Hand-over note: bellows suction cup for handling robots

I visited a company that sells spare parts for panel lines from stock. Its customers' robots lift smooth, dry, light-coated panels, and worn cups are replaced during short stops. The company wants a round vacuum suction cup with a bellows, sold without its connector. It estimates 10,000 a year. This is a mid-priced wearing part, neither the cheapest nor a premium one.

What it must do:
- Hold 213.6 N at 0.7 bar below atmosphere. Each cup carries 10.9 kg, and they want a factor of two on that. Some lines pull down to 0.95 bar below atmosphere, which must not damage it.
- Take up 10 mm of height difference between panels.
- Seal on panels that lean by up to 7 degrees, and on curved ones down to 500 mm radius. They want the same factor of two on leaning panels.
- Work on panels from -20 °C (cold store) to 150 °C (straight from the oven).
- Leave no dark marks.

What it must fit:
- The connector already on the robots has a 22.5 mm smooth spigot, a 30 mm flange at its lower end and a 6 mm air passage. It goes in from below and screws to the holder with an M10 thread. The flange sits 11.5 mm below the holder's face.
- The holder's face is flat and 55 mm across.
- The clear field on the panels is 90 mm across.
- There is room for 35 mm of free height below the holder.
- The arms are light and carry many cups, so each must stay under 50 g without its connector.

A fitter must be able to push the connector in by hand. The joint must seal without tape or a loose gasket, because small extra parts get lost. Cups may lie in a drawer for months before use and must still seal.

# The design

**What the load asks of the cup**

1. **Force and area.** 10.9 kg weighs 107 N, and twice that is, within rounding, the 213.6 N asked for. At 0.07 MPa that needs 213.6 / 0.07 = 3,051 mm², a circle of 62.3 mm. The lip must stay sealed outside that circle while the load tries to peel it off.

2. **Rim of 80 mm.** The sealing band runs from 71.5 mm to the rim. Counted to the inside of the band, the area gives 281 N, which leaves something for the lip to lose. A 70 mm rim with the same band would give 208 N, too little before any loss. The 80 mm rim also leaves 5 mm all round in the 90 mm field for placing errors.

**How many folds fit in 35 mm**

3. **One and a half convolutions, 29 mm high.** A flat cup has only its lip to move, less than 2 mm here. A second full fold like this one adds 11 mm and brings the cup to 40 mm, over the limit. One fold above a conical lip has room for the 10 mm.

4. **A stop for the stroke.** A ring inside the head, 17 mm above the rim, catches the folded waist. The wall below it is about 9.6 mm away, and the lip adds about 1.4 mm there as it flattens. A 7 degree lean needs 68.5 × tan 7° = 8.4 mm across the crest, so the fold can follow it.

5. **Fold walls.** The upper wall is 1.8 mm thick. The returning wall is 2.2 mm at the crest and thickens toward the waist. They slope at 45 and 44 degrees, with a crest of 68.5 mm and a waist of 60 mm.

**Rubber for hot panels**

6. **Silicone, 50 Shore A, unpigmented.** Nitrile and polyurethane wear better, but neither lasts at 150 °C. Silicone works from -30 to 180 °C, and without pigment it leaves no dark marks. The price is lower tear strength, which is acceptable in a wearing part.

**Keeping a soft head on a small flange**

7. **A plate inside the head.** The connector holds the cup only within 30 mm, while the load arrives at the skirt, about 56 mm across. A head of soft rubber alone would dish. A loose washer could get lost and would need its own seal. A plate moulded into the head solves both.

8. **A dish, not a flat disc.** The load acts 13 mm outside the flange. In a flat 0.8 mm disc with a 25 mm bore, the stress at the bore is about 6 × (213.6 × 13 / 2π) / (0.8² × 12.5 × ln(28.5 / 12.5)) = 400 MPa. Aluminium 5052-H32 yields at 193 MPa. A collar turned down to 4.5 mm overall height brings the estimate to about 90 MPa, and to 122 MPa at 0.95 bar. It also keeps the skirt round and backs the stop ring.

9. **Aluminium, not steel.** The plate weighs 5.4 g. In 0.5 mm steel it would weigh 9.9 g, and the arms carry many cups.

10. **A hollow underside.** Filling the space between the central boss and the skirt would add 11.3 cm³, or 13 g, and take the cup past 50 g. It stays open, and the plate's bare underside is its ceiling.

**Sealing on the connector without a gasket**

11. **A crowned bore.** The bore is 22.0 mm at its ends and narrows to 21.6 mm level with the plate, where metal backs the rubber. Rubber bonded to the plate cannot shrink inward freely, so I expect about 22.0 mm there after curing. On the 22.5 mm spigot that squeezes the rubber by 0.25 / 1.5 = 17%. The top face is no reliable seal, because the load draws it off the holder.

12. **Boss.** The flange bears on a 30 mm boss crossed by four air slots, 4 mm wide and 1 mm high. The payload presses on it with 107 N / 249 mm² = 0.43 MPa.

**A lip that seals from the outside in**

13. **A 6 degree cone underneath.** A panel of 500 mm radius slopes by 4.6 degrees at the rim, so the rim still touches first. Its edge is 0.6 mm thick.

14. **A thick heel, 47.5 mm inside.** This ring at the lip's root keeps the lip wide and round against the vacuum. I make it no smaller, because to leave the mould core it already stretches to 64 mm, by 35%.

15. **Ribs and grooves.** Eight ribs stand on top of the lip. Under each, a groove 0.4 mm deep leads the vacuum past the heel when the lip lies flat. Ribs and grooves end at the band, so the sealing surface is unbroken.

**Making 10,000 a year**

- **Cup body:** compression moulded over the primed plate, deflashed and post-cured. The volume pays for a steel mould but hardly for liquid-silicone injection with a cold runner.
- The cavity forms the head down to the crest, two slides form the waist and the top of the lip, and a core forms the inside. Partings lie on the crest, on the rim's edge and, where the slides meet, across the waist and the top of the lip, never on the sealing face. The head has 1.5 degrees of draft.
- The steel is cut 2.5% large for shrinkage, except the bore plug. First samples are gauged for 22.0 ± 0.25 mm at the plate.
- **Support plate:** blanked, drawn, trimmed and pierced, then tumbled so that no burr cuts the rubber, degreased and primed.
- Four pins clamp the plate in the mould. Their holes end on whole metal with the rubber bonded round them, so no air passes while the bond holds. A round hollow, 2 mm deep, lies between two of them.
- Bought in: sheet, raw silicone and primer. The connector is the customer's.

**Assembly and replacement**

1. Set the primed plate on the core, add the silicone, close the mould and cure.
2. Draw the slides and blow the cup off the core.
3. Trim the flash and post-cure the cup lying on its head.
4. Inspect the folds against a light, test for leaks, and pack with no load on the lip.
5. The fitter pushes the connector up through the bore and screws it to the holder. Air leaves through its 6 mm passage; the cup has no hose or cable of its own.

**Check against the brief**

- **213.6 N at 0.7 bar:** to be tested. I estimate break-away at 223 N, only 4% in hand.
- **Factor of two on 10.9 kg:** on flat panels it depends on that test. On leaning panels I expect a miss: about 155 N at 8 degrees, or 1.45 times the weight. Before release the lip and heel must be stiffened until the cup holds 213.6 N at 7 degrees in a pull test, which may cost sealing on curved panels. The model does not have this stiffening yet.
- **0.95 bar:** to be tested; the plate's estimated stress is below yield at room temperature. Its yield at 150 °C, after the post-cure, must still be checked against the 122 MPa.
- **10 mm of height:** to be tested. The geometry allows it when the cup is pressed down, at an estimated 100 N. Under vacuum I expect 10.7 mm empty but only 8.7 mm with the payload. Loaded, that is 1.3 mm short, so the robot must press the cups down before it draws the vacuum; before release the customer must confirm that arms and panels bear 100 N at each cup.
- **7 degree lean:** the fold has the travel; sealing is to be tested.
- **500 mm radius:** the rim touches first; sealing is to be tested.
- **-20 to 150 °C:** to be tested. The silicone itself covers the range, but the bore seal must be tried cold.
- **No dark marks:** no pigment; to be tested on the customer's coating.
- **Connector and holder:** the sizes match, and the top is flat to 56 mm. The flange must be less than 5 mm thick to clear a curved panel at full stroke; the customer must confirm this.
- **90 mm field, 35 mm height:** met, at 80 mm and 29 mm.
- **Under 50 g:** met. Nominal mass is 39 g; the drawn volume gives about 43 g.
- **Fitting by hand:** to be tested. I estimate 90 N to push the connector in dry.
- **Sealing without tape or gasket:** to be tested; the seal is part of the bore.
- **Months in a drawer:** to be tested.
- **Mid-range price:** not costed.

A further weakness: thin panels have no support across the 47.5 mm heel opening and may dish there. This stays open: the customer must name the thinnest panel and its material, so that the dishing can be worked out before release. If it is too much, the cup needs support ribs inside the heel, which the model does not have.

design.py (build123d, millimetres) builds the pieces and their assembly, and ends with product, the parts list, where each made piece names the folder of its shop programs. Its other words: bodies: what moves as one, the first standing still; joins: how the copies of a body hold; order: each copy with the way it comes from, and how far; show: about six seconds of the product at work; part_of: the larger machine; limbs: a latch, tab or flap that bends as part of its piece; yearly: how many are made in a year; spec: the ratings, loads, sizes and flows of such a product; tools: tool points with their payload.

FILE: design.py
"""Bellows suction cup, 80 mm, 1.5 convolutions, silicone of 50 Shore A, sold without its connector."""

from math import copysign, cos, radians, sin, tan

from build123d import *


# Ratings
STROKE = 10
TILT = 8
HOLDING_FORCE = 213.6  # newtons, at the nominal vacuum, on a dry and smooth workpiece
VACUUM_BAR = 0.7
PAYLOAD_KG = 10.9  # half the holding force
PASSAGE_D = 6  # air passage of the connector
GRAMS = 39

# Head; all heights count from the plane of the rim
HEIGHT = 29
HEAD_D = 62
HEAD_DRAFT = 1.5
HEAD_EDGE_R = 2.5
FOOT_Z = 15.8
FOOT_R = 1
CONNECTOR_D = 22.5
GRIP = 0.5  # by which the bore is stretched on it, so that it centres and seals
BORE_D = CONNECTOR_D - GRIP
BORE_DEPTH = 11.5
SEAL_CROWN = 0.25  # a side: the bore seals at the plate, which backs it there but keeps it from shrinking onto the spigot
SEAL_CROWN_R = 30
HOLE_CIRCLE_D = 40
HOLE_COUNT = 4  # left by the pins that clamp the support plate in the mould
HOLE_MOUTH_D = 4
HOLE_MOUTH_ANGLE = 60
HOLE_D = 3
DIMPLE_D = 4
DIMPLE_ANGLE = -45

# Underside of the head
BOSS_D = 30  # the connector's flange bears on this boss
BOSS_DRAFT = 3
SLOT_W = 4
SLOT_H = 1
SLOT_COUNT = 4  # air slots across the boss
LINING = 1.3  # rubber inside the plate's collar
STOP_Z = 17  # stop ring under that collar: the folded waist lands on it and ends the stroke
STOP_R = 0.5

# Bellows; slopes count from the plane of the rim
CREST_D = 68.5
CREST_R = 2
SEAM_R = 0.1  # parting line on the crest
WAIST_D = 60
WAIST_R = 1
UPPER_SLOPE = 45
RETURN_SLOPE = 44
UPPER_WALL = 1.8
RETURN_WALL = 2.2  # at the crest
RETURN_TAPER = 3  # degrees by which that wall thickens toward the waist
CREST_INNER_R = 0.5

# Heel: the thick ring at the lip's root, which keeps the lip wide and round against the vacuum under full load
HEEL_D = 47.5  # inside; it stretches by a third as the cup is stripped from its core
HEEL_UPPER_R = 1.5
HEEL_LOWER_R = 1

# Lip
RIM_D = 80
RIM_EDGE = 0.6
BAND_D = 71.5
LIP_SLOPE = 35
SEAL_SLOPE = 6  # one straight cone, so the rim touches first on workpieces down to 430 mm radius
RIB_COUNT = 8
RIB_W = 3
RIB_H = 0.7
RIB_L = 7.3
RIB_RUNOUT = 0.3  # a rib ends blunt, where it sinks into the band
GROOVE_W = 2  # an air groove under each rib leads the vacuum past the heel and out to the band
GROOVE_DEPTH = 0.4
GROOVE_L = 14

# Support plate, moulded into the head, which it keeps flat; its drawn collar keeps the skirt round and backs the stop ring
PLATE_DEPTH = 3
PLATE_D = 57
PLATE_H = 4.5
PLATE_T = 0.8
PLATE_BEND_R = 2  # inside
PLATE_BORE_D = 25  # its only hole: the pin holes end on whole metal, so no air passes


def flank(start, radius, slope):
    """The point at that radius on a wall that runs down from start."""
    return Vector(radius, start.Y - abs(radius - start.X) * tan(radians(slope)))


def knee(bend_r, above, below):
    """How far beyond the tip of a bend the walls above and below it would meet."""
    return bend_r * (cos(radians(above - below) / 2) / sin(radians(above + below) / 2) - 1)


def inner_face(corner, slope, wall):
    """The inside of a wall through corner, as a line; the slope is positive where the wall flares downward."""
    drop = copysign(wall / cos(radians(slope)), slope)
    return Axis(corner - Vector(0, drop), Vector(1, 0).rotate(Axis.Z, -slope))


def under_lip(diameter):
    """The point at that diameter on the sealing cone."""
    return Vector(diameter / 2, (RIM_D - diameter) / 2 * tan(radians(SEAL_SLOPE)))


CEILING_Z = HEIGHT - PLATE_DEPTH - PLATE_T
BOSS_Z = HEIGHT - BORE_DEPTH

# Corners of the section as (radius, height), outside
FOOT = Vector(HEAD_D / 2, FOOT_Z)
SHOULDER = Vector(FOOT.X - (HEIGHT - FOOT_Z) * tan(radians(HEAD_DRAFT)), HEIGHT)
CREST = flank(FOOT, CREST_D / 2 + knee(CREST_R, UPPER_SLOPE, RETURN_SLOPE), UPPER_SLOPE)
WAIST = flank(CREST, WAIST_D / 2 - knee(WAIST_R, RETURN_SLOPE, LIP_SLOPE), RETURN_SLOPE)
BAND = flank(WAIST, BAND_D / 2, LIP_SLOPE)
CREST_Z = CREST.Y + (CREST.X - CREST_D / 2 + CREST_R) * tan(radians(UPPER_SLOPE - RETURN_SLOPE) / 2)

# Corners of the section, inside
CREST_IN = inner_face(CREST, UPPER_SLOPE, UPPER_WALL).intersect(inner_face(CREST, -RETURN_SLOPE, RETURN_WALL))
HEEL_UPPER = flank(CREST_IN, HEEL_D / 2, RETURN_SLOPE - RETURN_TAPER)
HEEL_LOWER = under_lip(HEEL_D)
STOP_OUTER = Vector(CREST_IN.X - (STOP_Z - CREST_IN.Y) / tan(radians(UPPER_SLOPE)), STOP_Z)
CEILING = Vector(PLATE_D / 2 - PLATE_T - LINING, CEILING_Z)
STOP_INNER = Vector(CEILING.X, STOP_Z)
BOSS_ROOT = Vector(BOSS_D / 2 + (CEILING_Z - BOSS_Z) * tan(radians(BOSS_DRAFT)), CEILING_Z)


def half_section(corners, bends):
    """A face on the XZ plane through corners; bends lists (corner, radius)."""
    with BuildSketch(Plane.XZ) as sketch:
        with BuildLine():
            Polyline(*corners, close=True)
        make_face()
        for corner, radius in bends:
            fillet(sketch.vertices().sort_by_distance(corner)[0], radius)
    return sketch.sketch


def outer_section():
    return half_section(
        [(0, 0), (RIM_D / 2, 0), (RIM_D / 2, RIM_EDGE), BAND, WAIST, CREST, FOOT, SHOULDER, (0, HEIGHT)],
        [(WAIST, WAIST_R), (CREST, CREST_R), (FOOT, FOOT_R), (SHOULDER, HEAD_EDGE_R)],
    )


def inner_section(bore_d):
    """The vacuum room, open below the rim, and the bore; between boss and lining its ceiling is the bare plate."""
    seal = Vector(bore_d / 2 - SEAL_CROWN, CEILING_Z + PLATE_T / 2)
    return half_section(
        [(0, -HEIGHT), (RIM_D / 2, -HEIGHT), (RIM_D / 2, 0), HEEL_LOWER, HEEL_UPPER, CREST_IN, STOP_OUTER, STOP_INNER, CEILING,
         BOSS_ROOT, (BOSS_D / 2, BOSS_Z), (bore_d / 2, BOSS_Z), seal, (bore_d / 2, HEIGHT), (0, HEIGHT)],
        [(HEEL_LOWER, HEEL_LOWER_R), (HEEL_UPPER, HEEL_UPPER_R), (CREST_IN, CREST_INNER_R), (STOP_OUTER, STOP_R), (STOP_INNER, STOP_R),
         (seal, SEAL_CROWN_R)],
    )


def plate_section():
    """Heights count from the plate's underside."""
    outside, inside, edge = Vector(PLATE_D / 2, PLATE_T), Vector(PLATE_D / 2 - PLATE_T, 0), PLATE_T - PLATE_H
    return half_section(
        [(PLATE_BORE_D / 2, PLATE_T), outside, (outside.X, edge), (inside.X, edge), inside, (PLATE_BORE_D / 2, 0)],
        [(outside, PLATE_BEND_R + PLATE_T), (inside, PLATE_BEND_R)],
    )


def bead(end, toward, length, width, height, runout=0):
    """A round-ended bead that stands height above a face of the lip, from runout beyond end toward the waist."""
    radius = (width**2 / 4 + height**2) / (2 * height)
    along = (toward - end).normalized()
    middle = end + along * (length / 2 - runout) - Vector(along.Y, -along.X) * (radius - height)
    axis = Axis((middle.X, 0, middle.Y), (along.X, 0, along.Y))
    with BuildPart() as part:
        with BuildSketch(Plane(axis.position, x_dir=axis.direction, z_dir=(0, 1, 0))):
            SlotCenterToCenter(length - width, 2 * radius)
            split(bisect_by=Plane.XZ)
        revolve(axis=axis)
    return part.part


def cup_form(bore_d=BORE_D):
    """Head, bellows and lip, without the room that the plate takes."""
    rib = bead(BAND, WAIST, RIB_L, RIB_W, RIB_H, RIB_RUNOUT)
    groove = bead(under_lip(BAND_D), HEEL_LOWER, GROOVE_L, GROOVE_W, GROOVE_DEPTH)
    with BuildPart() as form:
        revolve(outer_section(), Axis.Z)
        with PolarLocations(0, RIB_COUNT):
            add(rib)
        revolve(inner_section(bore_d), Axis.Z, mode=Mode.SUBTRACT)
        with PolarLocations(0, RIB_COUNT):
            add(groove, mode=Mode.SUBTRACT)
        # Air slots across the boss
        with BuildSketch(Plane.XY.offset(BOSS_Z)):
            with PolarLocations((BORE_D + BOSS_D) / 4, SLOT_COUNT):
                Rectangle(BOSS_D - BORE_D, SLOT_W)
        extrude(amount=SLOT_H, mode=Mode.SUBTRACT)
        # Pin holes, down to the plate
        with Locations((0, 0, HEIGHT)), PolarLocations(HOLE_CIRCLE_D / 2, HOLE_COUNT):
            CounterSinkHole(HOLE_D / 2, HOLE_MOUTH_D / 2, PLATE_DEPTH + PLATE_T / 2, HOLE_MOUTH_ANGLE)
        # Round hollow between two of the pin holes
        with Locations((0, 0, HEIGHT)), PolarLocations(HOLE_CIRCLE_D / 2, 1, DIMPLE_ANGLE):
            Sphere(DIMPLE_D / 2, mode=Mode.SUBTRACT)
    return form.part


def make_cup_body():
    """Its origin is that of the support plate, toward which the rubber shrinks."""
    with BuildPart() as cup:
        with Locations((0, 0, -CEILING_Z)):
            add(cup_form())
        # Room of the support plate; the rubber wraps both its edges
        revolve(plate_section(), Axis.Z, mode=Mode.SUBTRACT)
        with Locations((0, 0, CREST_Z - CEILING_Z)):
            Torus(CREST_D / 2, SEAM_R)
    return cup.part


def make_support_plate():
    with BuildPart() as plate:
        revolve(plate_section(), Axis.Z)
    return plate.part


def layer(low, high):
    """The box that holds the cup body between two heights."""
    return [[-RIM_D, -RIM_D, low - CEILING_Z], [RIM_D, RIM_D, high - CEILING_Z]]


if __name__ == "__main__":
    assembly = Compound(children=[
        Location((0, 0, CEILING_Z)) * make_cup_body(),  # Cup body-1
        Location((0, 0, CEILING_Z)) * make_support_plate(),  # Support plate-1
    ])

FOLD_RISE = 4  # the mean of crest and waist, while the lip rises by STROKE
FOLD_TOP = FOOT_Z - FOOT_R
STROKE_ARC = 1

product = {
    "name": "Bellows suction cup, 80 mm, silicone",
    "yearly": 10000,  # an estimate
    "part_of": "vacuum gripper of a handling robot",
    "pieces": {
        "Cup body": {"folder": "cup_body", "material": "silicone", "finish": "translucent white silicone"},
        "Support plate": {"folder": "support_plate", "material": "aluminium 5052-H32", "finish": "aluminium"},
    },
    "bodies": {"cup": ["Cup body-1", "Support plate-1"]},
    "joins": [["Cup body-1", "Support plate-1", "overmould"]],
    # No drives: vacuum folds the bellows until the waist lies on the stop ring, and the rubber opens it again.
    "limbs": [
        {"name": "Cup body-tilt", "of": "Cup body-1", "box": layer(FOOT_Z, HEIGHT + 1),
         "at": [-HEAD_D / 2, 0, FOOT_Z], "axis": [0, 1, 0], "range": [-TILT, TILT], "with": ["Support plate-1"]},
        {"name": "Cup body-fold", "of": "Cup body-1", "box": layer(WAIST.Y, FOLD_TOP),
         "at": [-FOLD_RISE / radians(STROKE_ARC), 0, FOLD_TOP], "axis": [0, -1, 0], "range": [0, STROKE_ARC]},
        {"name": "Cup body-stroke", "of": "Cup body-1", "box": layer(-1, WAIST.Y),
         "at": [-STROKE / radians(STROKE_ARC), 0, WAIST.Y], "axis": [0, -1, 0], "range": [0, STROKE_ARC]},
    ],
    "tools": [{"on": "Cup body-1", "at": [0, 0, 0], "payload_kg": PAYLOAD_KG}],
    "order": [
        {"put": ["Support plate-1"]},
        # The rubber is not slipped on but moulded round the plate
        {"put": ["Cup body-1"], "from": [0, 0, 1], "travel": HEIGHT + 1},
    ],
    "show": [
        {"move": {"Cup body-tilt": TILT}, "seconds": 1.2},
        {"move": {"Cup body-tilt": 0}, "seconds": 1},
        {"move": {"Cup body-stroke": STROKE_ARC, "Cup body-fold": STROKE_ARC}, "seconds": 1.4},
        {"move": {"Cup body-stroke": STROKE_ARC, "Cup body-fold": STROKE_ARC}, "seconds": 1.2},
        {"move": {"Cup body-stroke": 0, "Cup body-fold": 0}, "seconds": 1.2},
    ],
    "spec": {
        "size": [RIM_D, RIM_D, HEIGHT],
        "grams": GRAMS,
        "flows": [{"of": "air", "bar": -VACUUM_BAR, "in": [0, 0, 1], "out": [0, 0, HEIGHT - 1], "bore": PASSAGE_D}],
        "loads": [{"on": "Support plate-1", "newtons": HOLDING_FORCE, "way": [0, 0, -1]}],
    },
}
